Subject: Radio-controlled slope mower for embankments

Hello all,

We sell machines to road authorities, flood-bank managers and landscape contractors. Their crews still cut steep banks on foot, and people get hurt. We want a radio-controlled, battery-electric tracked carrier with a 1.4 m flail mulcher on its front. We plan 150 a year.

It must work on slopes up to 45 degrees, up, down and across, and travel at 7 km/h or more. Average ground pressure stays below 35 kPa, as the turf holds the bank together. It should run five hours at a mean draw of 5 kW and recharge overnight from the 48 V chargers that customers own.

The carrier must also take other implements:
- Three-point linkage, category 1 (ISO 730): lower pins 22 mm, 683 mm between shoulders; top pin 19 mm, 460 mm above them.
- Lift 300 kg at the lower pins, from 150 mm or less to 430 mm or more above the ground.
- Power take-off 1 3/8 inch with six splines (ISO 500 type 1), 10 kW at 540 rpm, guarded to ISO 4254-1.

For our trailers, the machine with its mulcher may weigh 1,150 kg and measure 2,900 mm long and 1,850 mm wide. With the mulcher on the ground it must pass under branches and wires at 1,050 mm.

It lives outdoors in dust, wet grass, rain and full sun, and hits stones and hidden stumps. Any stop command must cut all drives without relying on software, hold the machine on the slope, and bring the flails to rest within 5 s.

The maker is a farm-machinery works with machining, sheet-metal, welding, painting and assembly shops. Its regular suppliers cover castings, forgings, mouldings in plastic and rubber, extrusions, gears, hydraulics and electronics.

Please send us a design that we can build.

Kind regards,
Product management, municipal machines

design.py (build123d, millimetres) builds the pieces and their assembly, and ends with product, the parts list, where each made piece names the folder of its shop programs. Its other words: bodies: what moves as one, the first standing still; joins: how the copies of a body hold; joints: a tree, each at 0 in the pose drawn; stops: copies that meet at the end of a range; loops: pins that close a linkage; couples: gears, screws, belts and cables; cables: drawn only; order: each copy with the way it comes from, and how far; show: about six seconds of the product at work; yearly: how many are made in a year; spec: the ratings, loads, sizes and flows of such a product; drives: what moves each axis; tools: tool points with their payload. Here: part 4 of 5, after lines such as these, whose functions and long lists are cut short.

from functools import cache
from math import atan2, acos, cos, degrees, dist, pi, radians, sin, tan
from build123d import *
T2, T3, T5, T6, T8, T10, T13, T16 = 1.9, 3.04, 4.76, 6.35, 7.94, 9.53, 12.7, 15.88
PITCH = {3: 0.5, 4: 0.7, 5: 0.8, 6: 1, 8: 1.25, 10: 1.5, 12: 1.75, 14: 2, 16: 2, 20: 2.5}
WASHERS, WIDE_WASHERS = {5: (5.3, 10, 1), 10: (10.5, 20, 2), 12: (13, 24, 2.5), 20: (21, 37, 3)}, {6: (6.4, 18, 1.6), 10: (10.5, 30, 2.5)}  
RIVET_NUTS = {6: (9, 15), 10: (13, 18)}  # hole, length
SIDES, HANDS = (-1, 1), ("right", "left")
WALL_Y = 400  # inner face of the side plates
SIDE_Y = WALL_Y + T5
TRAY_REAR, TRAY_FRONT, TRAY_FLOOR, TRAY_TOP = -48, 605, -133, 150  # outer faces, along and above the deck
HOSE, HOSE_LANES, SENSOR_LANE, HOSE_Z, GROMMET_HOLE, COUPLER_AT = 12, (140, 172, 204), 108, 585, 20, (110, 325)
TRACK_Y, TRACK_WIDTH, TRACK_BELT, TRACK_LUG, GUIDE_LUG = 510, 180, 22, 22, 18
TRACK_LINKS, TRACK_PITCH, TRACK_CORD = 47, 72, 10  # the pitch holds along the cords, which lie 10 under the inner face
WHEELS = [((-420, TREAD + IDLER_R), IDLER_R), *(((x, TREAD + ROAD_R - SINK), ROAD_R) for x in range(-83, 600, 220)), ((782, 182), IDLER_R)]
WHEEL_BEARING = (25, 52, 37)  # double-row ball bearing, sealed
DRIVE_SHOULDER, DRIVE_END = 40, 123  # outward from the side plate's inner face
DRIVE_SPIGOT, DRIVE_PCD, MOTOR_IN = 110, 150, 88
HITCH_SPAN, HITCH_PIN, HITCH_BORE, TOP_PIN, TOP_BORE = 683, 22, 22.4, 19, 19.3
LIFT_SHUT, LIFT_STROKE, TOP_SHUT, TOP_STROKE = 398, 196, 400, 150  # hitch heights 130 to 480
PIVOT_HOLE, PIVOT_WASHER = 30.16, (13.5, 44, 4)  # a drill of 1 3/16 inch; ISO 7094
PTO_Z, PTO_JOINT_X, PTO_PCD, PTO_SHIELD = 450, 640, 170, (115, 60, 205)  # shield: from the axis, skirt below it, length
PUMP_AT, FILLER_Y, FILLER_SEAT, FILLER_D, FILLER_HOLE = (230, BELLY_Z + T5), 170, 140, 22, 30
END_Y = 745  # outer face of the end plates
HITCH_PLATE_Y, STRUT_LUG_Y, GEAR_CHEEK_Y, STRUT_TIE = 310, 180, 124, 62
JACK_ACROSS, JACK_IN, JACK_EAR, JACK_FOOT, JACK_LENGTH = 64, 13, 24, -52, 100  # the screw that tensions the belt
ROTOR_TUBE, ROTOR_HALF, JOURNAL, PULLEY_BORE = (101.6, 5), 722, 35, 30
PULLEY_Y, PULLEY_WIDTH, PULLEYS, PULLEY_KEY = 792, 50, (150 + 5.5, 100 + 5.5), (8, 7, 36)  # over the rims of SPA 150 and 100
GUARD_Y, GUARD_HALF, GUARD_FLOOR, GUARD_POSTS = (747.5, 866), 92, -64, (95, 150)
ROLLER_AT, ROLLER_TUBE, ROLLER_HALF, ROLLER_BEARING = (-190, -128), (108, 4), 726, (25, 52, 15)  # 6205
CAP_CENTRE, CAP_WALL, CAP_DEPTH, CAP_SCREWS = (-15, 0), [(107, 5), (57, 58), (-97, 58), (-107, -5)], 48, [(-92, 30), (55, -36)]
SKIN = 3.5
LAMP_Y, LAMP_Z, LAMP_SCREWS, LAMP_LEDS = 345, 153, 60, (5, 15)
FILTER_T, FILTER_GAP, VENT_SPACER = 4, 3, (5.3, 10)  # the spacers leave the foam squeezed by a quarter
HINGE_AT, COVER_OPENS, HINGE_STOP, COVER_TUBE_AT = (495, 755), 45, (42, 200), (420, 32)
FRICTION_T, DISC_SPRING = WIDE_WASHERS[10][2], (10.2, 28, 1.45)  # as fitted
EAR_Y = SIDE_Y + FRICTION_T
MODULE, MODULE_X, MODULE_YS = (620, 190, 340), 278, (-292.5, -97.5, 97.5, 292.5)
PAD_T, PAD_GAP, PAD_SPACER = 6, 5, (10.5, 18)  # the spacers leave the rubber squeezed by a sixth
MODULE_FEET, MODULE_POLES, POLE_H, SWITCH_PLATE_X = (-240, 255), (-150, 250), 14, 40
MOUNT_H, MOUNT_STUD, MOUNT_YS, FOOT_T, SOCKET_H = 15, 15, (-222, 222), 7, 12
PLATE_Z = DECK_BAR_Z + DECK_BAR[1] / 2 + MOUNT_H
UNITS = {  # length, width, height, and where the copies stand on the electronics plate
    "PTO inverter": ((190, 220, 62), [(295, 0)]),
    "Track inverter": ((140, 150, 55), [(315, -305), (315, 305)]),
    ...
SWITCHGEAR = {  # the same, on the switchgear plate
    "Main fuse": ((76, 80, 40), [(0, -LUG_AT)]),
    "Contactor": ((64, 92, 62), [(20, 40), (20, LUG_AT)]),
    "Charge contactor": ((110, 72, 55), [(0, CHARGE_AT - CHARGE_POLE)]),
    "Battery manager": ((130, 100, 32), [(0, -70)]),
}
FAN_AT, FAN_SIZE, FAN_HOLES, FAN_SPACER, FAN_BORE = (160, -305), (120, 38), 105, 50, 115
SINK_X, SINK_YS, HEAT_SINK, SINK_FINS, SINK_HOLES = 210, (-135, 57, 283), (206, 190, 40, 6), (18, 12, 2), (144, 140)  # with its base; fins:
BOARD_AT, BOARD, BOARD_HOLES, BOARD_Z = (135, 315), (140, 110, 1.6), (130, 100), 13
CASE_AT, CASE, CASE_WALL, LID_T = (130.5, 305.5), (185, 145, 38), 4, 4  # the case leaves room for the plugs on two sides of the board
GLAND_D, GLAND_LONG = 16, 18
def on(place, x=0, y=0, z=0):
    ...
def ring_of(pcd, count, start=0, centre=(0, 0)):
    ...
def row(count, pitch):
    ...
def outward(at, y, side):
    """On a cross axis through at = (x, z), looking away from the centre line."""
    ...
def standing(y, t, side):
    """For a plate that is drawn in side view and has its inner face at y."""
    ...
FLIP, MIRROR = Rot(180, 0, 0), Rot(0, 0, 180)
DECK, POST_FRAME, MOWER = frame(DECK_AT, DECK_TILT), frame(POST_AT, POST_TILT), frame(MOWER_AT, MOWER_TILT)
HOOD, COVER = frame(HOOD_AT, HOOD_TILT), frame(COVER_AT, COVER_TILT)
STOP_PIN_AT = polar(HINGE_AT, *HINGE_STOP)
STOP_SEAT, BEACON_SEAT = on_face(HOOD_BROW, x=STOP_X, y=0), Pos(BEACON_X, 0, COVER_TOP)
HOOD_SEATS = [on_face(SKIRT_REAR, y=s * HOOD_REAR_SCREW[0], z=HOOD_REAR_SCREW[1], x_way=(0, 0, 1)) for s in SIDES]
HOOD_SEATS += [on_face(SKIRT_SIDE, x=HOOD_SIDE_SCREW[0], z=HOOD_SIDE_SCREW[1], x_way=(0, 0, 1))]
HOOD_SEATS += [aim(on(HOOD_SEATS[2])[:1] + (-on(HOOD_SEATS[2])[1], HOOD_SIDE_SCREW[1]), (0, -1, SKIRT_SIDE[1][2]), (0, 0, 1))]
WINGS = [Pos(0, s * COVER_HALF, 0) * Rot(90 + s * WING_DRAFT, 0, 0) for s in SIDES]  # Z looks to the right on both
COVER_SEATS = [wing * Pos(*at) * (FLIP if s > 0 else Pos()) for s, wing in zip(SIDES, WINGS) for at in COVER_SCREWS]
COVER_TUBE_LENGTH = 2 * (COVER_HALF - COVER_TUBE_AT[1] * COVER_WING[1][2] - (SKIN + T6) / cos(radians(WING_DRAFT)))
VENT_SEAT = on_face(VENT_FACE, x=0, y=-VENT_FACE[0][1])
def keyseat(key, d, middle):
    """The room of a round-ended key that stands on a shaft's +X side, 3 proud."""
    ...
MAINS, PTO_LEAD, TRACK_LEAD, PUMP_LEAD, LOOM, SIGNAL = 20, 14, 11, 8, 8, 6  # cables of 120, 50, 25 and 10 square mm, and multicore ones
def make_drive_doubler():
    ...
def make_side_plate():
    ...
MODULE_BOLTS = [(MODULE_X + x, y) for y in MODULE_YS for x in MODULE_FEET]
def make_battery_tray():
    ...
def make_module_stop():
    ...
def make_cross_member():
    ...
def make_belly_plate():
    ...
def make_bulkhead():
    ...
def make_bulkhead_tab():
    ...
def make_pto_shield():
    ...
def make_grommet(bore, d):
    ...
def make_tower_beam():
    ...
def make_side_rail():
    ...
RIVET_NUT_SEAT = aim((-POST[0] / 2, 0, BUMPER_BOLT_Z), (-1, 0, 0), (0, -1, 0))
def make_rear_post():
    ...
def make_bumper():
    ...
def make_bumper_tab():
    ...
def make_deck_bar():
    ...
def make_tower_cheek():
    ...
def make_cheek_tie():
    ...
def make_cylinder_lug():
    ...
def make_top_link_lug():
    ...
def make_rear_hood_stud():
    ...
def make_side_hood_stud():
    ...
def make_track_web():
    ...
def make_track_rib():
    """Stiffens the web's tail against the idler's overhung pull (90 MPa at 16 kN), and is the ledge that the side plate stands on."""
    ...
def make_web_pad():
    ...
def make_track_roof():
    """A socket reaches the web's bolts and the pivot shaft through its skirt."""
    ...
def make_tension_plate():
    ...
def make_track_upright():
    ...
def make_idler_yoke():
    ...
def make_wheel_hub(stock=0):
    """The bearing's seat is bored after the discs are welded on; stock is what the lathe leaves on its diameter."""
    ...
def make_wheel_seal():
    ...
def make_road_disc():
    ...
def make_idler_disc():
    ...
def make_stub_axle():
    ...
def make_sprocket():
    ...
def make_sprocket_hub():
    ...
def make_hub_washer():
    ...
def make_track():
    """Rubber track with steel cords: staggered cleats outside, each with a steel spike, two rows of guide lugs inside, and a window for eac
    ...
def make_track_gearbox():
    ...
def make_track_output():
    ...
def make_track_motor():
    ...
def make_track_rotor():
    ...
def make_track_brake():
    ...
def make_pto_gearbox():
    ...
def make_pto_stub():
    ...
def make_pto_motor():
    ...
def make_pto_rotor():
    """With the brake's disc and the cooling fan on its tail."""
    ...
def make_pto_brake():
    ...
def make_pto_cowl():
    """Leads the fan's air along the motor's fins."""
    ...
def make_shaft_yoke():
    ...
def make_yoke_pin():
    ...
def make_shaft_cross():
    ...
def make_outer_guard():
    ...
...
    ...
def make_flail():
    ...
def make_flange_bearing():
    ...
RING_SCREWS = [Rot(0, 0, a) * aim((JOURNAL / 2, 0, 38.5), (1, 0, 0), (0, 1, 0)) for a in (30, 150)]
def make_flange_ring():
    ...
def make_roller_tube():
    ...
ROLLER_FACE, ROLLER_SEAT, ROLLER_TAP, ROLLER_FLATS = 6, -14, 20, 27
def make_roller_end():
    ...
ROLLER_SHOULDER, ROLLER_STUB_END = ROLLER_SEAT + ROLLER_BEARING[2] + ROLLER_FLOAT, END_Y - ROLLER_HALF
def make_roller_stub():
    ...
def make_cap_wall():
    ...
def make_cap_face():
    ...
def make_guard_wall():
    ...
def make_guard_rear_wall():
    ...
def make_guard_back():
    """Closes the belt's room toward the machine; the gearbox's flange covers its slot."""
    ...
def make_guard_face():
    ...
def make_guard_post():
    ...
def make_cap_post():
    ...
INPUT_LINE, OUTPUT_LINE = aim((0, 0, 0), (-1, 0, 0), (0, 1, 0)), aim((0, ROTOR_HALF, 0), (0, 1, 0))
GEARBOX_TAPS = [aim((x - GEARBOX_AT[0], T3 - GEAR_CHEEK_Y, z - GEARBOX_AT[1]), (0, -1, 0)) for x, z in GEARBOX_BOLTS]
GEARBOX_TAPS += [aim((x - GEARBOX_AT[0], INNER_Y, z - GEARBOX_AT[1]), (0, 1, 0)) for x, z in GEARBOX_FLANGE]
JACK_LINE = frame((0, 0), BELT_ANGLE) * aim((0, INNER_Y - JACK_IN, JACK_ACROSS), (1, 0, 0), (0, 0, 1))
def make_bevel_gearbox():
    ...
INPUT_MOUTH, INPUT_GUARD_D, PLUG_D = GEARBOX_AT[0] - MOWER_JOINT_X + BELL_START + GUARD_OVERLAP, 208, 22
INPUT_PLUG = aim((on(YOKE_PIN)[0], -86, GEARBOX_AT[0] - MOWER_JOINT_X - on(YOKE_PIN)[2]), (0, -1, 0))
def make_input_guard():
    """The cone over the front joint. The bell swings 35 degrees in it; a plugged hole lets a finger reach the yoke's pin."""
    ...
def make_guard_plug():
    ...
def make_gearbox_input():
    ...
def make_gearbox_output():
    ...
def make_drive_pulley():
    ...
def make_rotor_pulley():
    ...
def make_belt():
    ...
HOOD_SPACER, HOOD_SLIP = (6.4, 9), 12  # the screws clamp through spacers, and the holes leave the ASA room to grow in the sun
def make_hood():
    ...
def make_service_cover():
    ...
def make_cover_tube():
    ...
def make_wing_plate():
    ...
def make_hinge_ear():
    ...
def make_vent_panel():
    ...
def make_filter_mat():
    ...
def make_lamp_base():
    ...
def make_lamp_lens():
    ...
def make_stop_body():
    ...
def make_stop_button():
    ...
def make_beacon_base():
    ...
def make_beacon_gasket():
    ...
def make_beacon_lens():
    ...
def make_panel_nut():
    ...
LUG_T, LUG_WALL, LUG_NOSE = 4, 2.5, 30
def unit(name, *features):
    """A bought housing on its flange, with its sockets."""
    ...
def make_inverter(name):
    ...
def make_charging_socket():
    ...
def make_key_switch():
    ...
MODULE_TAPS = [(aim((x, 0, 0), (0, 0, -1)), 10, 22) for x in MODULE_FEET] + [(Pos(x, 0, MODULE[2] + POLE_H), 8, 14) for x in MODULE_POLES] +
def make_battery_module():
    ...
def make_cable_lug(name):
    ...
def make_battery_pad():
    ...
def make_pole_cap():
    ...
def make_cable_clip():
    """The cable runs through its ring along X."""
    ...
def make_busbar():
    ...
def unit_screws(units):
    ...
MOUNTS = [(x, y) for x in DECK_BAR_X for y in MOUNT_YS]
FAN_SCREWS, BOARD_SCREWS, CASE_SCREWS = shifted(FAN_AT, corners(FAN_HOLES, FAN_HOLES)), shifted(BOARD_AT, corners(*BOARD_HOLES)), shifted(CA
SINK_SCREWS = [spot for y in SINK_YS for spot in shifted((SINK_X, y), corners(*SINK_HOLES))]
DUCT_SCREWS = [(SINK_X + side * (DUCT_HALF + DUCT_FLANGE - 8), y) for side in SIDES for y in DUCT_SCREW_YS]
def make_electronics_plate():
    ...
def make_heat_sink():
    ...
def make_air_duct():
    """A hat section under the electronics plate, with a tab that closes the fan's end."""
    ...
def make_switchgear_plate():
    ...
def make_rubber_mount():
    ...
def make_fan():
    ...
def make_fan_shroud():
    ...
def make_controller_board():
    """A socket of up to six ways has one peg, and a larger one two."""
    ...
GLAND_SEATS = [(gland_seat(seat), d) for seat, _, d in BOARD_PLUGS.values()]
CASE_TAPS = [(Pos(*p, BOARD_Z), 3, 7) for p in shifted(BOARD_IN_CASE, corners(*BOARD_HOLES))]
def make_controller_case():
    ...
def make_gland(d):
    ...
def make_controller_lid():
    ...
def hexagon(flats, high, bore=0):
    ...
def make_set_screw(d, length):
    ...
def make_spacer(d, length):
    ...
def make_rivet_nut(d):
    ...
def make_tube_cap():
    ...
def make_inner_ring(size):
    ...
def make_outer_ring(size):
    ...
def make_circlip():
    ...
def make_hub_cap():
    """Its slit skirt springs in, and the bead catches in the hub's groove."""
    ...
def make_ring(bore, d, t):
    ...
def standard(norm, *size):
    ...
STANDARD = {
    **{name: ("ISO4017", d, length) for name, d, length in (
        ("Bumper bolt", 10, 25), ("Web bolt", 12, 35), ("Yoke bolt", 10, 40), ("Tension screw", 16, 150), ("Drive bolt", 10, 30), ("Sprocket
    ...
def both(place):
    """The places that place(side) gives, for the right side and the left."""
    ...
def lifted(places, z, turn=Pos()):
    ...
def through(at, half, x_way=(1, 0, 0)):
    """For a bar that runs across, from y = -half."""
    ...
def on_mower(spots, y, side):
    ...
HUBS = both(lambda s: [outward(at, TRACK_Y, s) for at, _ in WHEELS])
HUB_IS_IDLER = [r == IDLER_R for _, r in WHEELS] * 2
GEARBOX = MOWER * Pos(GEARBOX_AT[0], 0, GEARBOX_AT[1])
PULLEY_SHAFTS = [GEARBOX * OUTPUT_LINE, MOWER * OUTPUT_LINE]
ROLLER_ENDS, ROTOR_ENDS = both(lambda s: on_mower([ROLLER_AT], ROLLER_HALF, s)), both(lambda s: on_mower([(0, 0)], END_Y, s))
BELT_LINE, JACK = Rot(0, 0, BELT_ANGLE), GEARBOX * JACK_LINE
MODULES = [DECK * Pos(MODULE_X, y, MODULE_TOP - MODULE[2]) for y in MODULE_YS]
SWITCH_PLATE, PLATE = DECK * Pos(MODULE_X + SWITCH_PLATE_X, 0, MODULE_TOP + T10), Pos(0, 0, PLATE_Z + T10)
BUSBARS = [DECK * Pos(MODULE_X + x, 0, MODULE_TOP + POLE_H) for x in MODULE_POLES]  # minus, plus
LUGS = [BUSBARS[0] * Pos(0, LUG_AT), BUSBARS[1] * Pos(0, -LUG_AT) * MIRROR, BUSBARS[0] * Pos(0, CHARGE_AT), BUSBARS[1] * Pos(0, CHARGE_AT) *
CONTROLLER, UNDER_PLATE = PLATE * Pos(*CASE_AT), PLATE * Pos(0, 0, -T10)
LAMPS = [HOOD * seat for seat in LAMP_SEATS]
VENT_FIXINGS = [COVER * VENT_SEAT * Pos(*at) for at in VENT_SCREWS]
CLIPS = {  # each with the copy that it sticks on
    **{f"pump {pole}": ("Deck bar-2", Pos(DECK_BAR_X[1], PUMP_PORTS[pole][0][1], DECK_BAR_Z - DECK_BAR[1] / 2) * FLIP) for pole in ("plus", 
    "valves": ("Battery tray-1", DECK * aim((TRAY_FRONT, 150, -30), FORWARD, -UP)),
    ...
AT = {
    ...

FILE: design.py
    "Roller end": ROLLER_ENDS,
    "Roller stub": ROLLER_ENDS,
    "Roller inner ring": lifted(ROLLER_ENDS, ROLLER_SEAT),
    "Roller outer ring": lifted(ROLLER_ENDS, ROLLER_SEAT),
    "Roller bolt": lifted(ROLLER_ENDS, ROLLER_STUB_END + T6),
    "Cap wall": [MOWER * standing(END_Y, CAP_DEPTH, -1) * Pos(*CAP_CENTRE) * turn for turn in (Pos(), MIRROR)],
    "Cap face": [MOWER * standing(END_Y + CAP_DEPTH, T3, -1) * Pos(*CAP_CENTRE)],
    "Cap post": on_mower(CAP_SCREWS, END_Y, -1),
    "Cap screw": on_mower(CAP_SCREWS, END_Y + CAP_DEPTH + T3, -1),
    **{name: [MOWER * standing(GUARD_Y[0], GUARD_Y[1] - GUARD_Y[0], 1)] for name in ("Guard wall", "Guard rear wall")},
    "Guard back": [MOWER * standing(END_Y, T2, 1)],
    "Guard face": [MOWER * standing(GUARD_Y[1], T2, 1)],
    "Guard post": on_mower(GUARD_SCREWS, END_Y, 1),
    "Guard screw": on_mower(GUARD_SCREWS, GUARD_Y[1] + T2, 1),
    "Bevel gearbox": [GEARBOX],
    "Gearbox input": [GEARBOX * INPUT_LINE],
    "Input guard": [GEARBOX * INPUT_LINE],
    "Guard plug": [GEARBOX * INPUT_LINE * INPUT_PLUG],
    "Gearbox output": PULLEY_SHAFTS[:1],
    "Gearbox shim": [GEARBOX * standing(GEAR_CHEEK_Y - T3, T3, -1)],
    "Gearbox washer": [GEARBOX * seat * Pos(0, 0, T6 + (T3 if seat.position.Y < 0 else T2)) for seat in GEARBOX_TAPS],
    "Jack foot": lifted([JACK], JACK_FOOT - T10),
    "Jack screw": lifted([JACK], JACK_FOOT + JACK_LENGTH),
    "Jack nut": lifted([JACK], JACK_EAR / 2),
    "Pulley key": PULLEY_SHAFTS,
    "Drive pulley": lifted(PULLEY_SHAFTS[:1], PULLEY_SEAT),
    "Rotor pulley": lifted(PULLEY_SHAFTS[1:], PULLEY_SEAT),
    "Belt": [MOWER * standing(PULLEY_Y, PULLEY_WIDTH, 1) * BELT_LINE],
    "Battery pad": [DECK * Pos(MODULE_X + x, 0, TRAY_FLOOR + T3) for x in MODULE_FEET],
    "Pad spacer": [DECK * Pos(x, y, TRAY_FLOOR + T3) for x, y in MODULE_BOLTS],
    "Battery module": MODULES,
    "Module bolt": [DECK * Pos(x, y, TRAY_FLOOR) * FLIP for x, y in MODULE_BOLTS],
    "Busbar": BUSBARS,
    "Cable lug": lifted(LUGS[:2], T5),
    "Charge lug": lifted(LUGS[2:], T5),
    "Lug bolt": lifted(LUGS, 0, FLIP),
    "Lug nut": lifted(LUGS, T5 + LUG_T),
    "Pole bolt": [module * Pos(x, 0, MODULE[2] + POLE_H + T5) for x in MODULE_POLES for module in MODULES],
    "Switchgear plate": lifted([SWITCH_PLATE], -T10),
    "Switchgear bolt": [SWITCH_PLATE * Pos(0, y) for y in MODULE_YS[::3]],
    **{name: [SWITCH_PLATE * Pos(*at) for at in spots] for name, (_, spots) in SWITCHGEAR.items()},
    "Switchgear screw": [SWITCH_PLATE * Pos(*at, FOOT_T) for at in unit_screws(SWITCHGEAR)],
    "Rubber mount": [Pos(*at, PLATE_Z - MOUNT_H) for at in MOUNTS],
    "Plate screw": [PLATE * Pos(*at) for at in MOUNTS],
    "Electronics plate": [UNDER_PLATE],
    "Heat sink": [UNDER_PLATE * Pos(SINK_X, y) * FLIP for y in SINK_YS],
    "Sink screw": [UNDER_PLATE * Pos(*at, -HEAT_SINK[3]) * FLIP for at in SINK_SCREWS],
    "Air duct": [UNDER_PLATE * Pos(SINK_X, 0)],
    "Duct screw": [UNDER_PLATE * Pos(*at, -T2) * FLIP for at in DUCT_SCREWS],
    **{name: [PLATE * Pos(*at) for at in spots] for name, (_, spots) in UNITS.items()},

    "Unit screw": [PLATE * Pos(*at, FOOT_T) for at in unit_screws(UNITS)],
    "Fan spacer": [PLATE * Pos(*at) for at in FAN_SCREWS],
    "Fan shroud": [PLATE * Pos(*FAN_AT)],
    "Fan": [PLATE * Pos(*FAN_AT, FAN_SPACER)],
    "Fan screw": [PLATE * Pos(*at, FAN_SPACER + FAN_SIZE[1]) for at in FAN_SCREWS],
    "Controller case": [CONTROLLER],
    **{name: [CONTROLLER * seat for seat, size in GLAND_SEATS if size == d] for name, d in (("Loom gland", LOOM), ("Lead gland", SIGNAL))},
    "Controller board": [PLATE * Pos(*BOARD_AT, BOARD_Z)],
    "Board screw": [PLATE * Pos(*at, BOARD_Z + BOARD[2]) for at in BOARD_SCREWS],
    "Controller lid": lifted([CONTROLLER], CASE[2]),
    "Lid screw": [PLATE * Pos(*at, CASE[2] + LID_T) for at in CASE_SCREWS],
    "Hood": [HOOD],
    "Hood washer": [HOOD * seat for seat in HOOD_SEATS] + [COVER * seat for seat in COVER_SEATS],
    "Hood screw": lifted([HOOD * seat for seat in HOOD_SEATS], WIDE_WASHERS[6][2]),
    "Lamp base": LAMPS,
    "White lens": [lamp * Pos(0, -14, 9) for lamp in LAMPS],
    "Red lens": [lamp * Pos(0, 14, 9) for lamp in LAMPS],
    "Lamp screw": [lamp * Pos(x, 0, -SKIN) * FLIP for lamp in LAMPS for x in row(2, LAMP_SCREWS)],
    "Stop body": [HOOD * STOP_SEAT],
    "Stop button": [HOOD * STOP_SEAT],
    "Service cover": [COVER],
    **{name: [COVER * BEACON_SEAT] for name in ("Beacon gasket", "Beacon base", "Beacon lens")},
    "Panel nut": lifted([HOOD * STOP_SEAT, COVER * BEACON_SEAT], -SKIN, FLIP),
    "Filter mat": [COVER * VENT_SEAT],
    "Vent spacer": VENT_FIXINGS,
    "Vent panel": lifted([COVER * VENT_SEAT], FILTER_GAP),
    "Vent screw": lifted(VENT_FIXINGS, FILTER_GAP + T2),
    "Vent washer": lifted(VENT_FIXINGS, -SKIN, FLIP),
    "Vent nut": lifted(VENT_FIXINGS, -SKIN - WASHERS[5][2], FLIP),
    "Cover tube": [COVER * through(COVER_TUBE_AT, COVER_TUBE_LENGTH / 2, (0, 0, 1))],
    "Wing plate": [COVER * wing * Pos(0, 0, z) for wing, z in zip(WINGS, (-SKIN - T6, SKIN))],
    "Cover screw": lifted([COVER * seat for seat in COVER_SEATS], WIDE_WASHERS[6][2]),
    "Hinge ear": both(lambda s: standing(EAR_Y, T5, s)),
    "Friction washer": both(lambda s: [outward(HINGE_AT, y, s) for y in (SIDE_Y, EAR_Y + T5)]),
    "Hinge washer": both(lambda s: outward(HINGE_AT, EAR_Y + T5 + FRICTION_T, s)),
    "Hinge bolt": both(lambda s: outward(HINGE_AT, EAR_Y + T5 + 2 * FRICTION_T, s)),
    "Disc spring": both(lambda s: outward(HINGE_AT, WALL_Y, s) * FLIP),
    "Hinge nut": both(lambda s: outward(HINGE_AT, WALL_Y - DISC_SPRING[2], s) * FLIP),
    "Hinge stop": both(lambda s: outward(STOP_PIN_AT, SIDE_Y, s)),
    "Hinge stop nut": both(lambda s: outward(STOP_PIN_AT, WALL_Y, s) * FLIP),
    "Cable clip": [place for _, place in CLIPS.values()],
}
AT["Post rivet nut"] = AT["Bumper tab"] = [post * RIVET_NUT_SEAT for post in AT["Rear post"]]
AT["Deck rivet nut"], AT["Pole cap"] = AT["Rubber mount"], AT["Pole bolt"] + AT["Lug nut"]
AT["Bumper bolt"], AT["Hub bolt"], AT["Coupler nut"] = lifted(AT["Bumper tab"], T10), lifted(AT["Hub washer"], T10), lifted(AT["Coupler"], -T10, FLIP)
AT["Bulkhead bolt"], AT["Hood spacer"] = lifted(AT["Bulkhead tab"], 2 * T10), lifted(AT["Hood washer"], -SKIN)
AT |= {name: lifted(AT[name], PIN_PLAY / 2) for name in (*RINGED_PINS, "Hitch pin", "Top pin")}  # each floats in the middle of its end play
AT["Pin circlip"] = [place for name, grip in RINGED_PINS.items() for place in lifted(AT[name], -grip - PIN_PLAY - RING[1])]
AT["Hitch pin clip"], AT["Top pin clip"] = [place * CLIP_SEAT for place in AT["Hitch pin"]], [AT["Top pin"][0] * TOP_CLIP_SEAT]
AT["Web bolt"], AT["Pivot bolt"], AT["Gearbox bolt"] = lifted(AT["Web washer"], WASHERS[12][2]), lifted(AT["Pivot washer"], PIVOT_WASHER[2]), lifted(AT["Gearbox washer"], WASHERS[10][2])


def placed(name, piece):
    return [place * piece for place in AT[name]]


if __name__ == "__main__":
    assembly = Compound(children=[
        *placed("Side plate", make_side_plate()),  # Side plate
        *placed("Drive doubler", make_drive_doubler()),  # Drive doubler
        *placed("Battery tray", make_battery_tray()),  # Battery tray
        *placed("Module stop", make_module_stop()),  # Module stop
        *placed("Web pad", make_web_pad()),  # Web pad
        *placed("Cross member", make_cross_member()),  # Cross member
        *placed("Belly plate", make_belly_plate()),  # Belly plate
        *placed("Bulkhead", make_bulkhead()),  # Bulkhead
        *placed("Bulkhead tab", make_bulkhead_tab()),  # Bulkhead tab
        *placed("PTO shield", make_pto_shield()),  # PTO shield
        *placed("Grommet", make_grommet(HOSE, GROMMET_HOLE)),  # Grommet
        *placed("Tower beam", make_tower_beam()),  # Tower beam
        *placed("Deck bar", make_deck_bar()),  # Deck bar
        *placed("Side rail", make_side_rail()),  # Side rail
        *placed("Rear post", make_rear_post()),  # Rear post
        *placed("Tower cheek", make_tower_cheek()),  # Tower cheek
        *placed("Cheek tie", make_cheek_tie()),  # Cheek tie
        *placed("Cylinder lug", make_cylinder_lug()),  # Cylinder lug
        *placed("Top link lug", make_top_link_lug()),  # Top link lug
        *placed("Rear hood stud", make_rear_hood_stud()),  # Rear hood stud
        *placed("Side hood stud", make_side_hood_stud()),  # Side hood stud
        *placed("Bumper", make_bumper()),  # Bumper
        *placed("Bumper cap", make_tube_cap()),  # Bumper cap
        *placed("Track web", make_track_web()),  # Track web
        *placed("Track rib", make_track_rib()),  # Track rib
        *placed("Track roof", make_track_roof()),  # Track roof
        *placed("Tension plate", make_tension_plate()),  # Tension plate
        *placed("Track upright", make_track_upright()),  # Track upright
        *placed("Web washer", standard(*STANDARD["Web washer"])),  # Web washer
        *placed("Web bolt", standard(*STANDARD["Web bolt"])),  # Web bolt
        *placed("Idler yoke", make_idler_yoke()),  # Idler yoke
        *placed("Yoke washer", standard(*STANDARD["Yoke washer"])),  # Yoke washer
        *placed("Yoke bolt", standard(*STANDARD["Yoke bolt"])),  # Yoke bolt
        *placed("Yoke nut", standard(*STANDARD["Yoke nut"])),  # Yoke nut
        *placed("Tension screw", standard(*STANDARD["Tension screw"])),  # Tension screw
        *placed("Tension nut", standard(*STANDARD["Tension nut"])),  # Tension nut
        *placed("Wheel hub", make_wheel_hub()),  # Wheel hub
        *placed("Road disc", make_road_disc()),  # Road disc
        *placed("Idler disc", make_idler_disc()),  # Idler disc
        *placed("Stub axle", make_stub_axle()),  # Stub axle
        *placed("Wheel inner ring", make_inner_ring(WHEEL_BEARING)),  # Wheel inner ring
        *placed("Wheel outer ring", make_outer_ring(WHEEL_BEARING)),  # Wheel outer ring
        *placed("Circlip", make_circlip()),  # Circlip
        *placed("Wheel seal", make_wheel_seal()),  # Wheel seal
        *placed("Bearing washer", standard(*STANDARD["Bearing washer"])),  # Bearing washer
        *placed("Bearing nut", standard(*STANDARD["Bearing nut"])),  # Bearing nut
        *placed("Hub cap", make_hub_cap()),  # Hub cap
        *placed("Axle washer", standard(*STANDARD["Axle washer"])),  # Axle washer
        *placed("Axle nut", standard(*STANDARD["Axle nut"])),  # Axle nut
        *placed("Track", make_track()),  # Track
        *placed("Track gearbox", make_track_gearbox()),  # Track gearbox
        *placed("Track output", make_track_output()),  # Track output
        *placed("Track motor", make_track_motor()),  # Track motor
        *placed("Track rotor", make_track_rotor()),  # Track rotor
        *placed("Track brake", make_track_brake()),  # Track brake
        *placed("Drive bolt", standard(*STANDARD["Drive bolt"])),  # Drive bolt
        *placed("Sprocket hub", make_sprocket_hub()),  # Sprocket hub
        *placed("Sprocket", make_sprocket()),  # Sprocket
        *placed("Sprocket bolt", standard(*STANDARD["Sprocket bolt"])),  # Sprocket bolt
        *placed("Hub washer", make_hub_washer()),  # Hub washer
        *placed("PTO gearbox", make_pto_gearbox()),  # PTO gearbox
        *placed("PTO stub", make_pto_stub()),  # PTO stub
        *placed("PTO motor", make_pto_motor()),  # PTO motor
        *placed("PTO rotor", make_pto_rotor()),  # PTO rotor
        *placed("PTO brake", make_pto_brake()),  # PTO brake
        *placed("PTO cowl", make_pto_cowl()),  # PTO cowl
        *placed("PTO bolt", standard(*STANDARD["PTO bolt"])),  # PTO bolt
        *placed("Shaft yoke", make_shaft_yoke()),  # Shaft yoke
        *placed("Yoke pin", make_yoke_pin()),  # Yoke pin
        *placed("Shaft cross", make_shaft_cross()),  # Shaft cross
        *placed("Outer shaft", make_outer_shaft()),  # Outer shaft
        *placed("Inner shaft", make_inner_shaft()),  # Inner shaft
        *placed("Outer guard", make_outer_guard()),  # Outer guard
        *placed("Inner guard", make_inner_guard()),  # Inner guard
        *placed("Torsion tube", make_torsion_tube()),  # Torsion tube
        *placed("Pivot boss", make_pivot_boss()),  # Pivot boss
        *placed("Pivot bush", make_pivot_bush()),  # Pivot bush
        *placed("Pivot shaft", make_pivot_shaft()),  # Pivot shaft
        *placed("Pivot washer", make_ring(*PIVOT_WASHER)),  # Pivot washer
        *placed("Pivot bolt", standard(*STANDARD["Pivot bolt"])),  # Pivot bolt
        *placed("Lower link", make_lower_link()),  # Lower link
        *placed("Link brace", make_link_brace()),  # Link brace
        *placed("Catch hook", make_catch_hook()),  # Catch hook
        *placed("Hook latch", make_hook_latch()),  # Hook latch
        *placed("Hitch ball", make_hitch_ball()),  # Hitch ball
        *placed("Lift arm", make_lift_arm()),  # Lift arm
        *placed("Lift barrel", make_lift_barrel()),  # Lift barrel
        *placed("Lift rod", make_lift_rod()),  # Lift rod
        *placed("Top link barrel", make_top_link_barrel()),  # Top link barrel
        *placed("Top link rod", make_top_link_rod()),  # Top link rod
        *placed("Cylinder pin", make_cylinder_pin()),  # Cylinder pin
        *placed("Top pin", make_top_pin()),  # Top pin
        *placed("Rod pin", make_rod_pin()),  # Rod pin
        *placed("Hitch pin", make_hitch_pin()),  # Hitch pin
        *placed("Valve block", make_valve_block()),  # Valve block
        *placed("Pump motor", make_pump_motor()),  # Pump motor
        *placed("Oil tank", make_oil_tank()),  # Oil tank
        *placed("Filler neck", make_filler_neck()),  # Filler neck
        *placed("Filler grommet", make_grommet(FILLER_D, FILLER_HOLE)),  # Filler grommet
        *placed("Pump screw", standard(*STANDARD["Pump screw"])),  # Pump screw
        *placed("Pump bolt", standard(*STANDARD["Pump bolt"])),  # Pump bolt
        *placed("Coupler", make_coupler()),  # Coupler
        *placed("Mulcher shell", make_mulcher_shell()),  # Mulcher shell
        *placed("Right end plate", make_right_end_plate()),  # Right end plate
        *placed("Left end plate", make_left_end_plate()),  # Left end plate
        *placed("Hitch plate", make_hitch_plate()),  # Hitch plate
        *placed("Hitch boss", make_hitch_boss()),  # Hitch boss
        *placed("Strut lug", make_strut_lug()),  # Strut lug
        *placed("Right gear cheek", make_right_gear_cheek()),  # Right gear cheek
        *placed("Left gear cheek", make_left_gear_cheek()),  # Left gear cheek
        *placed("Gear lid", make_gear_lid()),  # Gear lid
        *placed("Strut", make_strut()),  # Strut
        *placed("Mast leg", make_mast_leg()),  # Mast leg
        *placed("Mast spacer", make_mast_spacer()),  # Mast spacer
        *placed("Tie bolt", standard(*STANDARD["Tie bolt"])),  # Tie bolt
        *placed("Tie nut", standard(*STANDARD["Tie nut"])),  # Tie nut
        *placed("Strut bolt", standard(*STANDARD["Strut bolt"])),  # Strut bolt
        *placed("Strut nut", standard(*STANDARD["Strut nut"])),  # Strut nut
        *placed("Mast bolt", standard(*STANDARD["Mast bolt"])),  # Mast bolt
        *placed("Mast nut", standard(*STANDARD["Mast nut"])),  # Mast nut
        *placed("Counter knife", make_counter_knife()),  # Counter knife
        *placed("Knife bolt", standard(*STANDARD["Knife bolt"])),  # Knife bolt
        *placed("Rubber flap", make_rubber_flap()),  # Rubber flap
        *placed("Flap strip", make_flap_strip()),  # Flap strip
        *placed("Flap bolt", standard(*STANDARD["Flap bolt"])),  # Flap bolt
        *placed("Flap nut", standard(*STANDARD["Flap nut"])),  # Flap nut
        *placed("Stone flap", make_stone_flap()),  # Stone flap
        *placed("Stone lug", make_stone_lug()),  # Stone lug
        *placed("Stone screw", standard(*STANDARD["Stone screw"])),  # Stone screw
        *placed("Stone rod", make_stone_rod()),  # Stone rod
        *placed("Skid", make_skid()),  # Skid
        *placed("Skid runner", make_skid_runner()),  # Skid runner
        *placed("Skid bolt", standard(*STANDARD["Skid bolt"])),  # Skid bolt
        *placed("Skid nut", standard(*STANDARD["Skid nut"])),  # Skid nut
        *placed("Rotor tube", make_rotor_tube()),  # Rotor tube
        *placed("Rotor stub", make_rotor_stub()),  # Rotor stub
        *placed("Drive stub", make_drive_stub()),  # Drive stub
        *placed("Flail lug", make_flail_lug()),  # Flail lug
        *placed("Flail", make_flail()),  # Flail
        *placed("Flail bush", make_flail_bush()),  # Flail bush
        *placed("Flail bolt", standard(*STANDARD["Flail bolt"])),  # Flail bolt
        *placed("Flail nut", standard(*STANDARD["Flail nut"])),  # Flail nut
        *placed("Flange bearing", make_flange_bearing()),  # Flange bearing
        *placed("Flange ring", make_flange_ring()),  # Flange ring
        *placed("Ring screw", make_set_screw(8, 8)),  # Ring screw
        *placed("Flange bolt", standard(*STANDARD["Flange bolt"])),  # Flange bolt
        *placed("Slot cover", make_slot_cover()),  # Slot cover
        *placed("Flange nut", standard(*STANDARD["Flange nut"])),  # Flange nut
        *placed("Roller tube", make_roller_tube()),  # Roller tube
        *placed("Roller end", make_roller_end()),  # Roller end
        *placed("Roller stub", make_roller_stub()),  # Roller stub
        *placed("Roller inner ring", make_inner_ring(ROLLER_BEARING)),  # Roller inner ring
        *placed("Roller outer ring", make_outer_ring(ROLLER_BEARING)),  # Roller outer ring
        *placed("Roller bolt", standard(*STANDARD["Roller bolt"])),  # Roller bolt
        *placed("Cap wall", make_cap_wall()),  # Cap wall
        *placed("Cap face", make_cap_face()),  # Cap face
        *placed("Cap post", make_cap_post()),  # Cap post
        *placed("Cap screw", standard(*STANDARD["Cap screw"])),  # Cap screw
        *placed("Guard wall", make_guard_wall()),  # Guard wall
        *placed("Guard rear wall", make_guard_rear_wall()),  # Guard rear wall
        *placed("Guard back", make_guard_back()),  # Guard back
        *placed("Guard face", make_guard_face()),  # Guard face
        *placed("Guard post", make_guard_post()),  # Guard post
        *placed("Guard screw", standard(*STANDARD["Guard screw"])),  # Guard screw
        *placed("Bevel gearbox", make_bevel_gearbox()),  # Bevel gearbox
        *placed("Gearbox input", make_gearbox_input()),  # Gearbox input
        *placed("Input guard", make_input_guard()),  # Input guard
        *placed("Guard plug", make_guard_plug()),  # Guard plug
        *placed("Gearbox output", make_gearbox_output()),  # Gearbox output
        *placed("Gearbox shim", make_gearbox_shim()),  # Gearbox shim
        *placed("Gearbox washer", standard(*STANDARD["Gearbox washer"])),  # Gearbox washer
        *placed("Gearbox bolt", standard(*STANDARD["Gearbox bolt"])),  # Gearbox bolt
        *placed("Jack foot", make_jack_foot()),  # Jack foot
        *placed("Jack screw", standard(*STANDARD["Jack screw"])),  # Jack screw
        *placed("Jack nut", standard(*STANDARD["Jack nut"])),  # Jack nut
        *placed("Pulley key", keyseat(PULLEY_KEY, PULLEY_BORE, PULLEY_MIDDLE)),  # Pulley key
        *placed("Drive pulley", make_drive_pulley()),  # Drive pulley
        *placed("Rotor pulley", make_rotor_pulley()),  # Rotor pulley
        *placed("Belt", make_belt()),  # Belt
        *placed("Battery pad", make_battery_pad()),  # Battery pad
        *placed("Pad spacer", make_ring(*PAD_SPACER, PAD_GAP)),  # Pad spacer
        *placed("Battery module", make_battery_module()),  # Battery module
        *placed("Module bolt", standard(*STANDARD["Module bolt"])),  # Module bolt
        *placed("Busbar", make_busbar()),  # Busbar
        *placed("Cable lug", make_cable_lug("Cable lug")),  # Cable lug
        *placed("Charge lug", make_cable_lug("Charge lug")),  # Charge lug
        *placed("Lug bolt", standard(*STANDARD["Lug bolt"])),  # Lug bolt
        *placed("Lug nut", standard(*STANDARD["Lug nut"])),  # Lug nut
        *placed("Pole bolt", standard(*STANDARD["Pole bolt"])),  # Pole bolt
        *placed("Switchgear plate", make_switchgear_plate()),  # Switchgear plate
        *placed("Switchgear bolt", standard(*STANDARD["Switchgear bolt"])),  # Switchgear bolt
        *placed("Main fuse", unit("Main fuse")),  # Main fuse
        *placed("Contactor", unit("Contactor")),  # Contactor
        *placed("Charge contactor", unit("Charge contactor")),  # Charge contactor
        *placed("Battery manager", unit("Battery manager")),  # Battery manager
        *placed("Switchgear screw", standard(*STANDARD["Switchgear screw"])),  # Switchgear screw
        *placed("Rubber mount", make_rubber_mount()),  # Rubber mount
        *placed("Plate screw", standard(*STANDARD["Plate screw"])),  # Plate screw
        *placed("Electronics plate", make_electronics_plate()),  # Electronics plate
        *placed("Heat sink", make_heat_sink()),  # Heat sink
        *placed("Sink screw", standard(*STANDARD["Sink screw"])),  # Sink screw
        *placed("Air duct", make_air_duct()),  # Air duct
        *placed("Duct screw", standard(*STANDARD["Duct screw"])),  # Duct screw
        *placed("PTO inverter", make_inverter("PTO inverter")),  # PTO inverter
        *placed("Track inverter", make_inverter("Track inverter")),  # Track inverter
        *placed("Pump controller", unit("Pump controller")),  # Pump controller
        *placed("Converter", unit("Converter")),  # Converter
        *placed("Distribution box", unit("Distribution box")),  # Distribution box
        *placed("Charging socket", make_charging_socket()),  # Charging socket
        *placed("Radio receiver", unit("Radio receiver")),  # Radio receiver
        *placed("Key switch", make_key_switch()),  # Key switch
        *placed("Slope sensor", unit("Slope sensor")),  # Slope sensor
        *placed("Unit screw", standard(*STANDARD["Unit screw"])),  # Unit screw
        *placed("Fan spacer", make_spacer(4, FAN_SPACER)),  # Fan spacer
        *placed("Fan shroud", make_fan_shroud()),  # Fan shroud
        *placed("Fan", make_fan()),  # Fan
        *placed("Fan screw", standard(*STANDARD["Fan screw"])),  # Fan screw
        *placed("Controller case", make_controller_case()),  # Controller case
        *placed("Loom gland", make_gland(LOOM)),  # Loom gland
        *placed("Lead gland", make_gland(SIGNAL)),  # Lead gland
        *placed("Controller board", make_controller_board()),  # Controller board
        *placed("Board screw", standard(*STANDARD["Board screw"])),  # Board screw
        *placed("Controller lid", make_controller_lid()),  # Controller lid
        *placed("Lid screw", standard(*STANDARD["Lid screw"])),  # Lid screw
        *placed("Hood", make_hood()),  # Hood
        *placed("Hood washer", make_ring(*WIDE_WASHERS[6])),  # Hood washer
        *placed("Hood screw", standard(*STANDARD["Hood screw"])),  # Hood screw
        *placed("Lamp base", make_lamp_base()),  # Lamp base
        *placed("White lens", make_lamp_lens()),  # White lens
        *placed("Red lens", make_lamp_lens()),  # Red lens
        *placed("Lamp screw", standard(*STANDARD["Lamp screw"])),  # Lamp screw
        *placed("Stop body", make_stop_body()),  # Stop body
        *placed("Stop button", make_stop_button()),  # Stop button
        *placed("Service cover", make_service_cover()),  # Service cover
        *placed("Beacon gasket", make_beacon_gasket()),  # Beacon gasket
        *placed("Beacon base", make_beacon_base()),  # Beacon base
        *placed("Beacon lens", make_beacon_lens()),  # Beacon lens
        *placed("Panel nut", make_panel_nut()),  # Panel nut
        *placed("Filter mat", make_filter_mat()),  # Filter mat
        *placed("Vent spacer", make_ring(*VENT_SPACER, FILTER_GAP)),  # Vent spacer
        *placed("Vent panel", make_vent_panel()),  # Vent panel
        *placed("Vent screw", standard(*STANDARD["Vent screw"])),  # Vent screw
        *placed("Vent washer", standard(*STANDARD["Vent washer"])),  # Vent washer
        *placed("Vent nut", standard(*STANDARD["Vent nut"])),  # Vent nut
        *placed("Cover tube", make_cover_tube()),  # Cover tube
        *placed("Wing plate", make_wing_plate()),  # Wing plate
        *placed("Cover screw", standard(*STANDARD["Cover screw"])),  # Cover screw
        *placed("Hinge ear", make_hinge_ear()),  # Hinge ear
        *placed("Friction washer", make_ring(*WIDE_WASHERS[10])),  # Friction washer
        *placed("Hinge washer", make_ring(*WIDE_WASHERS[10])),  # Hinge washer
        *placed("Hinge bolt", standard(*STANDARD["Hinge bolt"])),  # Hinge bolt
        *placed("Disc spring", make_ring(*DISC_SPRING)),  # Disc spring
        *placed("Hinge nut", standard(*STANDARD["Hinge nut"])),  # Hinge nut
        *placed("Hinge stop", standard(*STANDARD["Hinge stop"])),  # Hinge stop
        *placed("Hinge stop nut", standard(*STANDARD["Hinge stop nut"])),  # Hinge stop nut
        *placed("Cable clip", make_cable_clip()),  # Cable clip
        *placed("Post rivet nut", make_rivet_nut(10)),  # Post rivet nut
        *placed("Bumper tab", make_bumper_tab()),  # Bumper tab
        *placed("Deck rivet nut", make_rivet_nut(6)),  # Deck rivet nut
        *placed("Pole cap", make_pole_cap()),  # Pole cap
        *placed("Bumper bolt", standard(*STANDARD["Bumper bolt"])),  # Bumper bolt
        *placed("Hub bolt", standard(*STANDARD["Hub bolt"])),  # Hub bolt
        *placed("Coupler nut", hexagon(27, 8, 20)),  # Coupler nut
        *placed("Bulkhead bolt", standard(*STANDARD["Bulkhead bolt"])),  # Bulkhead bolt
        *placed("Hood spacer", make_ring(*HOOD_SPACER, SKIN)),  # Hood spacer
        *placed("Pin circlip", make_pin_circlip()),  # Pin circlip
        *placed("Hitch pin clip", make_spring_clip(HITCH_PIN)),  # Hitch pin clip
        *placed("Top pin clip", make_spring_clip(TOP_PIN)),  # Top pin clip
    ])


# ---- The product ----
def every(*names):
    return [f"{name}-{k + 1}" for name in names for k in range(len(AT[name]))]


def share(k, count, *names):
    """The k-th of count equal shares of each piece's copies."""
    return [copy for name in names for copy in every(name)[k * len(AT[name]) // count : (k + 1) * len(AT[name]) // count]]


def place_of(copy):
    name, _, number = copy.rpartition("-")
    return AT[name][int(number) - 1]


def link_up(how, many, few):
    """Joins each of many to its share's copy of few."""
    many, few = (every(x) if isinstance(x, str) else x for x in (many, few))
    return [[copy, few[k * len(few) // len(many)], how] for k, copy in enumerate(many)]


def thread(place, d, z0, z1, male=False, pitch=None):
    return {"male": male, "d": d, "pitch": pitch or PITCH[d], "from": on(place, z=z0), "to": on(place, z=z1)}


def bought(name, finish, grams, material="steel", **more):
    return {"bought": name, "finish": finish, "grams": grams, "material": material, **more}


RED, DARK_RED, YELLOW, BLACK, GREY, ZINC = "#d2150e paint", "#4d1210 paint", "#f9b50f paint", "black paint", "#8f9a8c paint", "zinc steel"
S235, S355, C45, ALUMINIUM = "mild steel S235", "structural steel S355", "steel C45", "aluminium 5052-H32"
MADE = [
    (S355, RED, "Side plate, Drive doubler, Tower beam, Bulkhead, Bulkhead tab, Tower cheek, Cheek tie, Web pad, Cylinder lug, Top link lug, Torsion tube, Pivot boss, Lower link, Link brace, Lift arm"),
    (S235, RED, "Battery tray, Module stop, Cross member, Belly plate, PTO shield, Deck bar, Side rail, Rear post, Rear hood stud, Side hood stud, Bumper, Bumper tab"),
    (S355, DARK_RED, "Track web, Track rib, Tension plate, Track upright"),
    (S235, DARK_RED, "Track roof, Idler yoke"),
    (S355, "#3b3a30 paint", "Wheel hub, Road disc, Idler disc"),
    (C45, ZINC, "Stub axle, Pivot shaft, Cylinder pin, Rod pin, Hitch pin, Top pin, Roller stub"),
    (C45, "#1d4d2b paint", "Sprocket hub"),
    ("wear steel 450 HB", BLACK, "Sprocket, Counter knife"),
    (S235, YELLOW, "Mulcher shell, Gear lid, Stone flap, Guard wall, Guard rear wall, Guard back, Guard face, Guard post, Slot cover, Jack foot, Cap post, Hitch boss, Stone lug"),
    (S355, YELLOW, "Right end plate, Left end plate, Hitch plate, Strut lug, Right gear cheek, Left gear cheek"),
    (S235, BLACK, "Mast spacer, Flap strip, Cover tube, Wing plate, Hinge ear"),
    (S235, "#35261f paint", "Skid, Skid runner"),
    (S355, BLACK, "Strut, Mast leg, Hub washer, Rotor tube, Rotor stub, Drive stub, Flail lug, Roller tube, Roller end"),
    ("alloy steel 42CrMo4", "blackened steel", "Flail"),
    (S235, GREY, "Cap wall, Cap face"),
    (S235, ZINC, "Stone rod, Gearbox shim"),
    ("rubber NR", "black rubber", "Rubber flap, Battery pad"),
    ("foam", "#10162b plastic", "Filter mat"),
    ("ASA", "#14ad42 plastic", "Hood, Service cover"),
    (ALUMINIUM, "#4a5f8f paint", "Vent panel"),
    (ALUMINIUM, "aluminium", "Electronics plate, Switchgear plate, Air duct"),
    ("copper", "orange paint", "Busbar"),
    ("FR4", "green plastic", "Controller board"),
]
TRACK_DRIVE = "brushless gear motor 48 V 3 kW, 23 N m to 1250 rpm (43 peak), field weakening to 4000 rpm, bevel planetary gearbox 22:1, splined shaft 8 x 36 x 42, encoder, spring brake 12 V 20 W"
PTO_DRIVE = "self-ventilated (IC411) brushless gear motor 48 V 10 kW, 47 N m (68 peak), to 4000 rpm, planetary gearbox 4:1, encoder, spring brake 32 N m 12 V 20 W, PTO stub 1 3/8 Z6"
CARDAN = "guarded telescopic PTO shaft 1 3/8 Z6 with quick-release yokes, 270 N m"
BEVEL = "bevel gearbox 1:3 with extension shaft, 15 kW"
FLANGE_UNIT = "flange bearing unit UCFL 207 with single-lip seals and slingers, 3700 rpm"
HOOK = "weld-on lower link hook, category 1 (ISO 11001-3), with spring latch"
ENCLOSURE = "die-cast enclosure 185 x 145 x 42 with its sealed lid, nine holes M16x1.5, IP67"
# The lift is held by seat valves in the block, so that the float valve can open both its chambers to the tank.
POWER_UNIT = "reversing hydraulic power unit 48 V 1.5 kW, 4 l/min, relief 160 bar, 3 l tank, solenoid seat valves for lift, float, top link and spare outlet"
LIFT_CYLINDER = f"double-acting hydraulic cylinder 40/22 x {LIFT_STROKE}, 160 bar, with stroke sensor"
TOP_CYLINDER = f"double-acting hydraulic cylinder 40/22 x {TOP_STROKE}, 160 bar, with pilot-operated check valves and stroke sensor"
LAMP, STOP, BEACON = "LED lamp white over red 12 V 3 W with brass inserts, IP67", "emergency stop button 22 mm, two break contacts 6 A, IP67", "LED beacon amber 12 V 5 W, IP67"
PANEL_THREAD = [thread(Pos(), 22, 0, -SKIN - 16, True, 1.5)]
BOUGHT = {
    **{name: {"bought": f"{norm} M" + "x".join(map(str, size))} for name, (norm, *size) in STANDARD.items()},
    "Bumper cap": bought("ribbed tube plug 50 x 50", "black plastic", 15, "HDPE"),
    **{name: bought(f"knurled rivet nut M{d}, flush head", ZINC, grams, threads=[thread(Pos(), d, 0, -RIVET_NUTS[d][1])]) for name, d, grams in (("Post rivet nut", 10, 8), ("Deck rivet nut", 6, 3))},
    "Hood washer": bought("wide washer ISO 7093 M6", ZINC, 3),
    "Hinge washer": bought("wide washer ISO 7093 M10", ZINC, 12),
    "Friction washer": bought("fibre friction washer 10.5 x 30 x 2.5", "#5a3a28 plastic", 2, "phenolic laminate"),
    "Disc spring": bought("disc spring 28 x 10.2 x 1.25, 2.05 high when free", "blackened steel", 5, "spring steel"),
    "Hood spacer": bought("spacer 6.4 x 9 x 3.5", ZINC, 1),
    "Vent spacer": bought("spacer 5.3 x 10 x 3", ZINC, 1),
    "Pad spacer": bought("spacer 10.5 x 18 x 5", ZINC, 7),
    "Flail bush": bought("hardened flail bush 12.2 x 16 x 41", "blackened steel", 27),
    "Ring screw": bought("cup-point set screw M8x1 x 8", "blackened steel", 2, threads=[thread(Pos(), 8, 0, -8, True, 1)]),
    "Input guard": bought(f"PTO guard cone {INPUT_GUARD_D} with its band clamp", "black plastic", 400, "HDPE"),
    "Guard plug": bought(f"rubber blanking plug {PLUG_D}", "black rubber", 4, "rubber"),
    "Pivot washer": bought("wide washer ISO 7094 M12", ZINC, 43),
    "Filler neck": bought("filler neck M22x1.5 with breather cap and dipstick", "black plastic", 90, "PA6", threads=[thread(Pos(), FILLER_D, 0, -16, True, 1.5)]),
    "Filler grommet": bought("rubber grommet 22.5 x 30 for a 10 wall", "black rubber", 6, "rubber"),
    "Pole cap": bought("insulating cap for M8 hexagons", "black rubber", 4, "rubber"),
    "Cable clip": bought("self-adhesive cable clip 25 x 25, for 6 to 8", "black plastic", 3, "PA6"),
    "Wheel inner ring": bought("double-row ball bearing 25x52x37 2RS", "steel", 110),
    "Wheel outer ring": bought("double-row ball bearing 25x52x37 2RS", "steel", 220),
    "Roller inner ring": bought("ball bearing 6205-2RS 25x52x15", "steel", 45),
    "Roller outer ring": bought("ball bearing 6205-2RS 25x52x15", "steel", 85),
    "Circlip": bought("circlip DIN 472 52x2", "blackened steel", 8, "spring steel", flexible=True),
    "Wheel seal": bought("radial shaft seal DIN 3760 36x47x7, NBR", "black rubber", 9, "rubber"),
    "Hub cap": bought("snap-in hub cap 52", ZINC, 45, "spring steel", flexible=True),
    "Track": bought(f"rubber track {TRACK_WIDTH} x {TRACK_PITCH} x {TRACK_LINKS} with steel cords and a steel spike in each cleat", "black rubber", 28000, "rubber"),
    "Track gearbox": bought(TRACK_DRIVE, "#77746c paint", 16000, "cast iron", threads=[thread(Pos(*p), 10, 0, -20) for p in ring_of(DRIVE_PCD, 6)]),
    "Track output": bought(TRACK_DRIVE, "steel", 4500, threads=[thread(Pos(), 12, DRIVE_END, DRIVE_END - 30)]),
    "Track motor": bought(TRACK_DRIVE, "#2c2d2f paint", 8500, "aluminium"),
    "Track rotor": bought(TRACK_DRIVE, "steel", 4000),
    "Track brake": bought(TRACK_DRIVE, BLACK, 2500),
    "Pulley key": bought("parallel key DIN 6885 A 8x7x36", "steel", 15),
    "PTO gearbox": bought(PTO_DRIVE, BLACK, 11000, "cast iron", threads=[thread(Pos(*p), 12, 0, -20) for p in ring_of(PTO_PCD, 4, 45)]),
    "PTO stub": bought(PTO_DRIVE, "steel", 4000),
    "PTO motor": bought(PTO_DRIVE, "aluminium", 22000, "aluminium"),
    "PTO brake": bought(PTO_DRIVE, BLACK, 3000),
    "PTO cowl": bought(PTO_DRIVE, "black plastic", 300, "PP"),
    "PTO rotor": bought(PTO_DRIVE, "steel", 12000),
    "Shaft yoke": bought(CARDAN, BLACK, 1200),
    "Yoke pin": bought(CARDAN, ZINC, 30),
    "Shaft cross": bought(CARDAN, "steel", 350),
    **{f"{half} shaft": bought(CARDAN, BLACK, 1900) for half in ("Outer", "Inner")},
    **{f"{half} guard": bought(CARDAN, "black plastic", 300, "HDPE") for half in ("Outer", "Inner")},
    "Catch hook": bought(HOOK, BLACK, 1900),
    "Hook latch": bought(HOOK, ZINC, 100),
    "Hitch ball": bought("lower link ball with guide cone, category 1", ZINC, 420),
    "Pivot bush": bought("flanged plain bush 30x34x26, polymer", "#d9c98a plastic", 10, "acetal (POM)"),
    "Lift barrel": bought(LIFT_CYLINDER, BLACK, 2900),
    "Lift rod": bought(LIFT_CYLINDER, "chrome", 1700),

    "Top link barrel": bought(TOP_CYLINDER, BLACK, 2600),
    "Top link rod": bought(TOP_CYLINDER, "chrome", 1300),
    "Pin circlip": bought("circlip DIN 471 19x1.2", "blackened steel", 2, "spring steel"),
    "Hitch pin clip": bought("spring cotter clip DIN 11024 3.6 for a 22 pin", ZINC, 13, "spring steel", flexible=True),
    "Top pin clip": bought("spring cotter clip DIN 11024 3.6 for a 19 pin", ZINC, 13, "spring steel", flexible=True),
    "Grommet": bought("rubber grommet 12.5 x 20 for a 10 wall", "black rubber", 4, "rubber"),
    "Cable lug": bought("tubular cable lug 120 mm2 M8", "tin", 55, "copper"),
    "Charge lug": bought("tubular cable lug 25 mm2 M8", "tin", 18, "copper"),
    "Key switch": bought("key switch 60 V 10 A in its housing, IP65", "black plastic", 140, "PA6-GF30"),
    "Valve block": bought(POWER_UNIT, "aluminium", 5000, "aluminium", threads=[thread(seat, d, 0, -depth) for seat, d, depth in VALVE_TAPS]),
    "Pump motor": bought(POWER_UNIT, BLACK, 7000),
    "Oil tank": bought(POWER_UNIT, "white plastic", 3300, "HDPE", threads=[thread(Pos(0, FILLER_Y, FILLER_SEAT), FILLER_D, 0, -18, pitch=1.5)]),
    "Coupler": bought("bulkhead quick coupler ISO 7241-A 1/2", ZINC, 260, threads=[thread(Pos(), 20, 0, -30, True, 1.5)]),
    "Coupler nut": bought("bulkhead nut M20x1.5", ZINC, 20, threads=[thread(Pos(), 20, 0, 8, pitch=1.5)]),
    "Flange bearing": bought(FLANGE_UNIT, "#2f5a3c paint", 950, "cast iron"),
    "Flange ring": bought(FLANGE_UNIT, "steel", 300, threads=[thread(seat, 8, 7.5, 0, pitch=1) for seat in RING_SCREWS]),
    "Bevel gearbox": bought(BEVEL, BLACK, 10500, "cast iron", threads=[thread(seat, 10, 0, -18) for seat in GEARBOX_TAPS] + [thread(JACK_LINE, 10, JACK_EAR / 2, -JACK_EAR / 2)]),
    "Gearbox input": bought(BEVEL, "steel", 1300),
    "Gearbox output": bought(BEVEL, "steel", 5800, threads=[thread(Pos(), 12, PULLEY_END, PULLEY_END - SHAFT_TAP)]),
    "Drive pulley": bought("V-belt pulley SPA 150, three grooves, bore 30", "blackened steel", 3600, "cast iron"),
    "Rotor pulley": bought("V-belt pulley SPA 100, three grooves, bore 30", "blackened steel", 1900, "cast iron"),
    "Belt": bought("banded V-belt 3 x XPA 932", "black rubber", 380, "rubber"),
    "Battery module": bought("lithium-ion battery module 48 V 140 Ah 7.2 kWh in a sealed aluminium case, IP67, with protection and thermistors", "#27508f paint", 57000, "aluminium", threads=[thread(seat, d, 0, -depth) for seat, d, depth in MODULE_TAPS]),
    "Main fuse": bought("fuse 80 V 400 A in its holder, with a tap fused at 10 A", "black plastic", 180, "PA6-GF30"),
    "Contactor": bought("sealed contactor 48 V 500 A, coil 12 V 0.3 A", "black plastic", 450, "PA6-GF30"),
    "Charge contactor": bought("sealed two-pole contactor 48 V 125 A with its fuse, coil 12 V 0.2 A", "black plastic", 500, "PA6-GF30"),
    "Battery manager": bought("battery management unit 48 V with precharge, charge control, current limit, fused 10 A auxiliary output and CAN, IP67", "grey plastic", 400, "PA6-GF30"),
    "Rubber mount": bought("rubber mount 25 x 15, M6 stud and M6 socket", "black rubber", 22, "rubber", threads=[thread(Pos(), 6, 0, -MOUNT_STUD, True), thread(Pos(), 6, MOUNT_H, MOUNT_H - 8)]),
    "PTO inverter": bought("motor inverter 48 V 350 A with brake output, safe torque off, CAN and a hard-wired latching speed relay on the encoder's pulses, set to 2800 rpm, IP65", "aluminium", 4200, "aluminium"),
    "Track inverter": bought("motor inverter 48 V 250 A with brake output, safe torque off and CAN, IP65", "aluminium", 1500, "aluminium"),
    "Pump controller": bought("reversing DC motor controller 48 V 60 A with CAN, IP65", BLACK, 450, "aluminium"),
    "Converter": bought("DC/DC converter 48 V to 12 V 20 A, fused, IP67", "aluminium", 500, "aluminium"),
    "Distribution box": bought("two-pole distribution box 48 V 500 A with four branch fuses, IP65", "black plastic", 800, "PA6-GF30"),
    "Charging socket": bought("charging socket 48 V 160 A with pilot contact", "grey plastic", 300, "PC"),
    "Radio receiver": bought("safety radio receiver 2.4 GHz 12 V with stop relay and CAN, IP67", "#e0a516 plastic", 300, "PA6-GF30"),
    "Slope sensor": bought("two-axis slope sensor 12 V with CAN, IP67", "black plastic", 90, "PA6-GF30"),
    "Fan": bought("reversing fan 12 V 24 W, 120 x 38, IP68", "black plastic", 380, "PBT-GF30"),
    "Fan shroud": bought("fan shroud 120 x 50", "black plastic", 120, "PBT-GF30"),
    "Heat sink": bought("extruded heat sink 206 x 40, 190 long, with thermal paste", "aluminium", 1250, "aluminium"),
    "Controller case": bought(ENCLOSURE, "aluminium", 520, "aluminium", threads=[thread(seat, d, 0, -depth) for seat, d, depth in CASE_TAPS] + [thread(seat, GLAND_D, 0, -CASE_WALL, pitch=1.5) for seat, _ in GLAND_SEATS]),
    "Controller lid": bought(ENCLOSURE, "aluminium", 280, "aluminium"),
    **{name: bought(f"cable gland M16x1.5 for {cables}, IP68", "black plastic", 6, "PA6", threads=[thread(Pos(), GLAND_D, 0, -8, True, 1.5)]) for name, cables in (("Loom gland", "5 to 10"), ("Lead gland", "3 to 7"))},
    "Fan spacer": bought(f"male-female spacer M4 x {FAN_SPACER}", "brass", 17, "brass", threads=[thread(Pos(), 4, 0, -8, True), thread(Pos(), 4, FAN_SPACER, FAN_SPACER - 10)]),
    "Lamp base": bought(LAMP, "black plastic", 70, "PC", threads=[thread(Pos(x, 0), 5, 0, 8) for x in row(2, LAMP_SCREWS)]),
    "White lens": bought(LAMP, "#e4ebee plastic", 14, "PC"),
    "Red lens": bought(LAMP, "#6e1c12 plastic", 14, "PC"),
    "Stop body": bought(STOP, "#e8c51c plastic", 45, "PA6", threads=PANEL_THREAD),
    "Stop button": bought(STOP, "#d8261c plastic", 20, "PA6"),
    "Beacon base": bought(BEACON, "black plastic", 110, "PC", threads=PANEL_THREAD),
    "Beacon gasket": bought("flat gasket 22.5 x 82 x 2.5, EPDM", "black rubber", 11, "rubber"),
    "Beacon lens": bought(BEACON, "#f2702a plastic", 50, "PC"),
    "Panel nut": bought("panel nut M22x1.5", "black plastic", 3, "PA6", threads=[thread(Pos(), 22, 0, 6, pitch=1.5)]),
}

WHEEL_NAMES = [f"{hand} {name}" for hand in HANDS for name in ("rear idler", *(f"road wheel {k + 1}" for k in range(len(WHEELS) - 2)), "front wheel")]


def discs(k):
    idler = HUB_IS_IDLER[k]
    return share(HUB_IS_IDLER[:k].count(idler), HUB_IS_IDLER.count(idler), "Idler disc" if idler else "Road disc")


def of_wheel(k, *names):
    return share(k, len(HUBS), *names)


def clips(*names):
    return [f"Cable clip-{list(CLIPS).index(name) + 1}" for name in names]


MULCHER = every(
    "Mulcher shell", "Right end plate", "Left end plate", "Hitch plate", "Hitch boss", "Strut lug", "Right gear cheek", "Left gear cheek", "Gear lid", "Strut", "Mast leg", "Mast spacer",
    "Tie bolt", "Tie nut", "Strut bolt", "Strut nut", "Mast bolt", "Mast nut", "Counter knife", "Knife bolt", "Rubber flap", "Flap strip", "Flap bolt", "Flap nut", "Stone lug", "Stone rod", "Stone screw", "Skid", "Skid runner",
    "Skid bolt", "Skid nut", "Flange bearing", "Flange bolt", "Flange nut", "Roller stub", "Roller inner ring", "Roller bolt", "Cap wall", "Cap face", "Cap post", "Cap screw", "Guard wall", "Guard face",
    "Guard rear wall", "Guard back", "Guard post", "Guard screw", "Slot cover", "Bevel gearbox", "Input guard", "Guard plug", "Gearbox shim", "Gearbox washer", "Gearbox bolt", "Jack foot", "Jack screw", "Jack nut",
    "Belt", "Hitch ball", "Hitch pin", "Hitch pin clip", "Top pin", "Top pin clip")
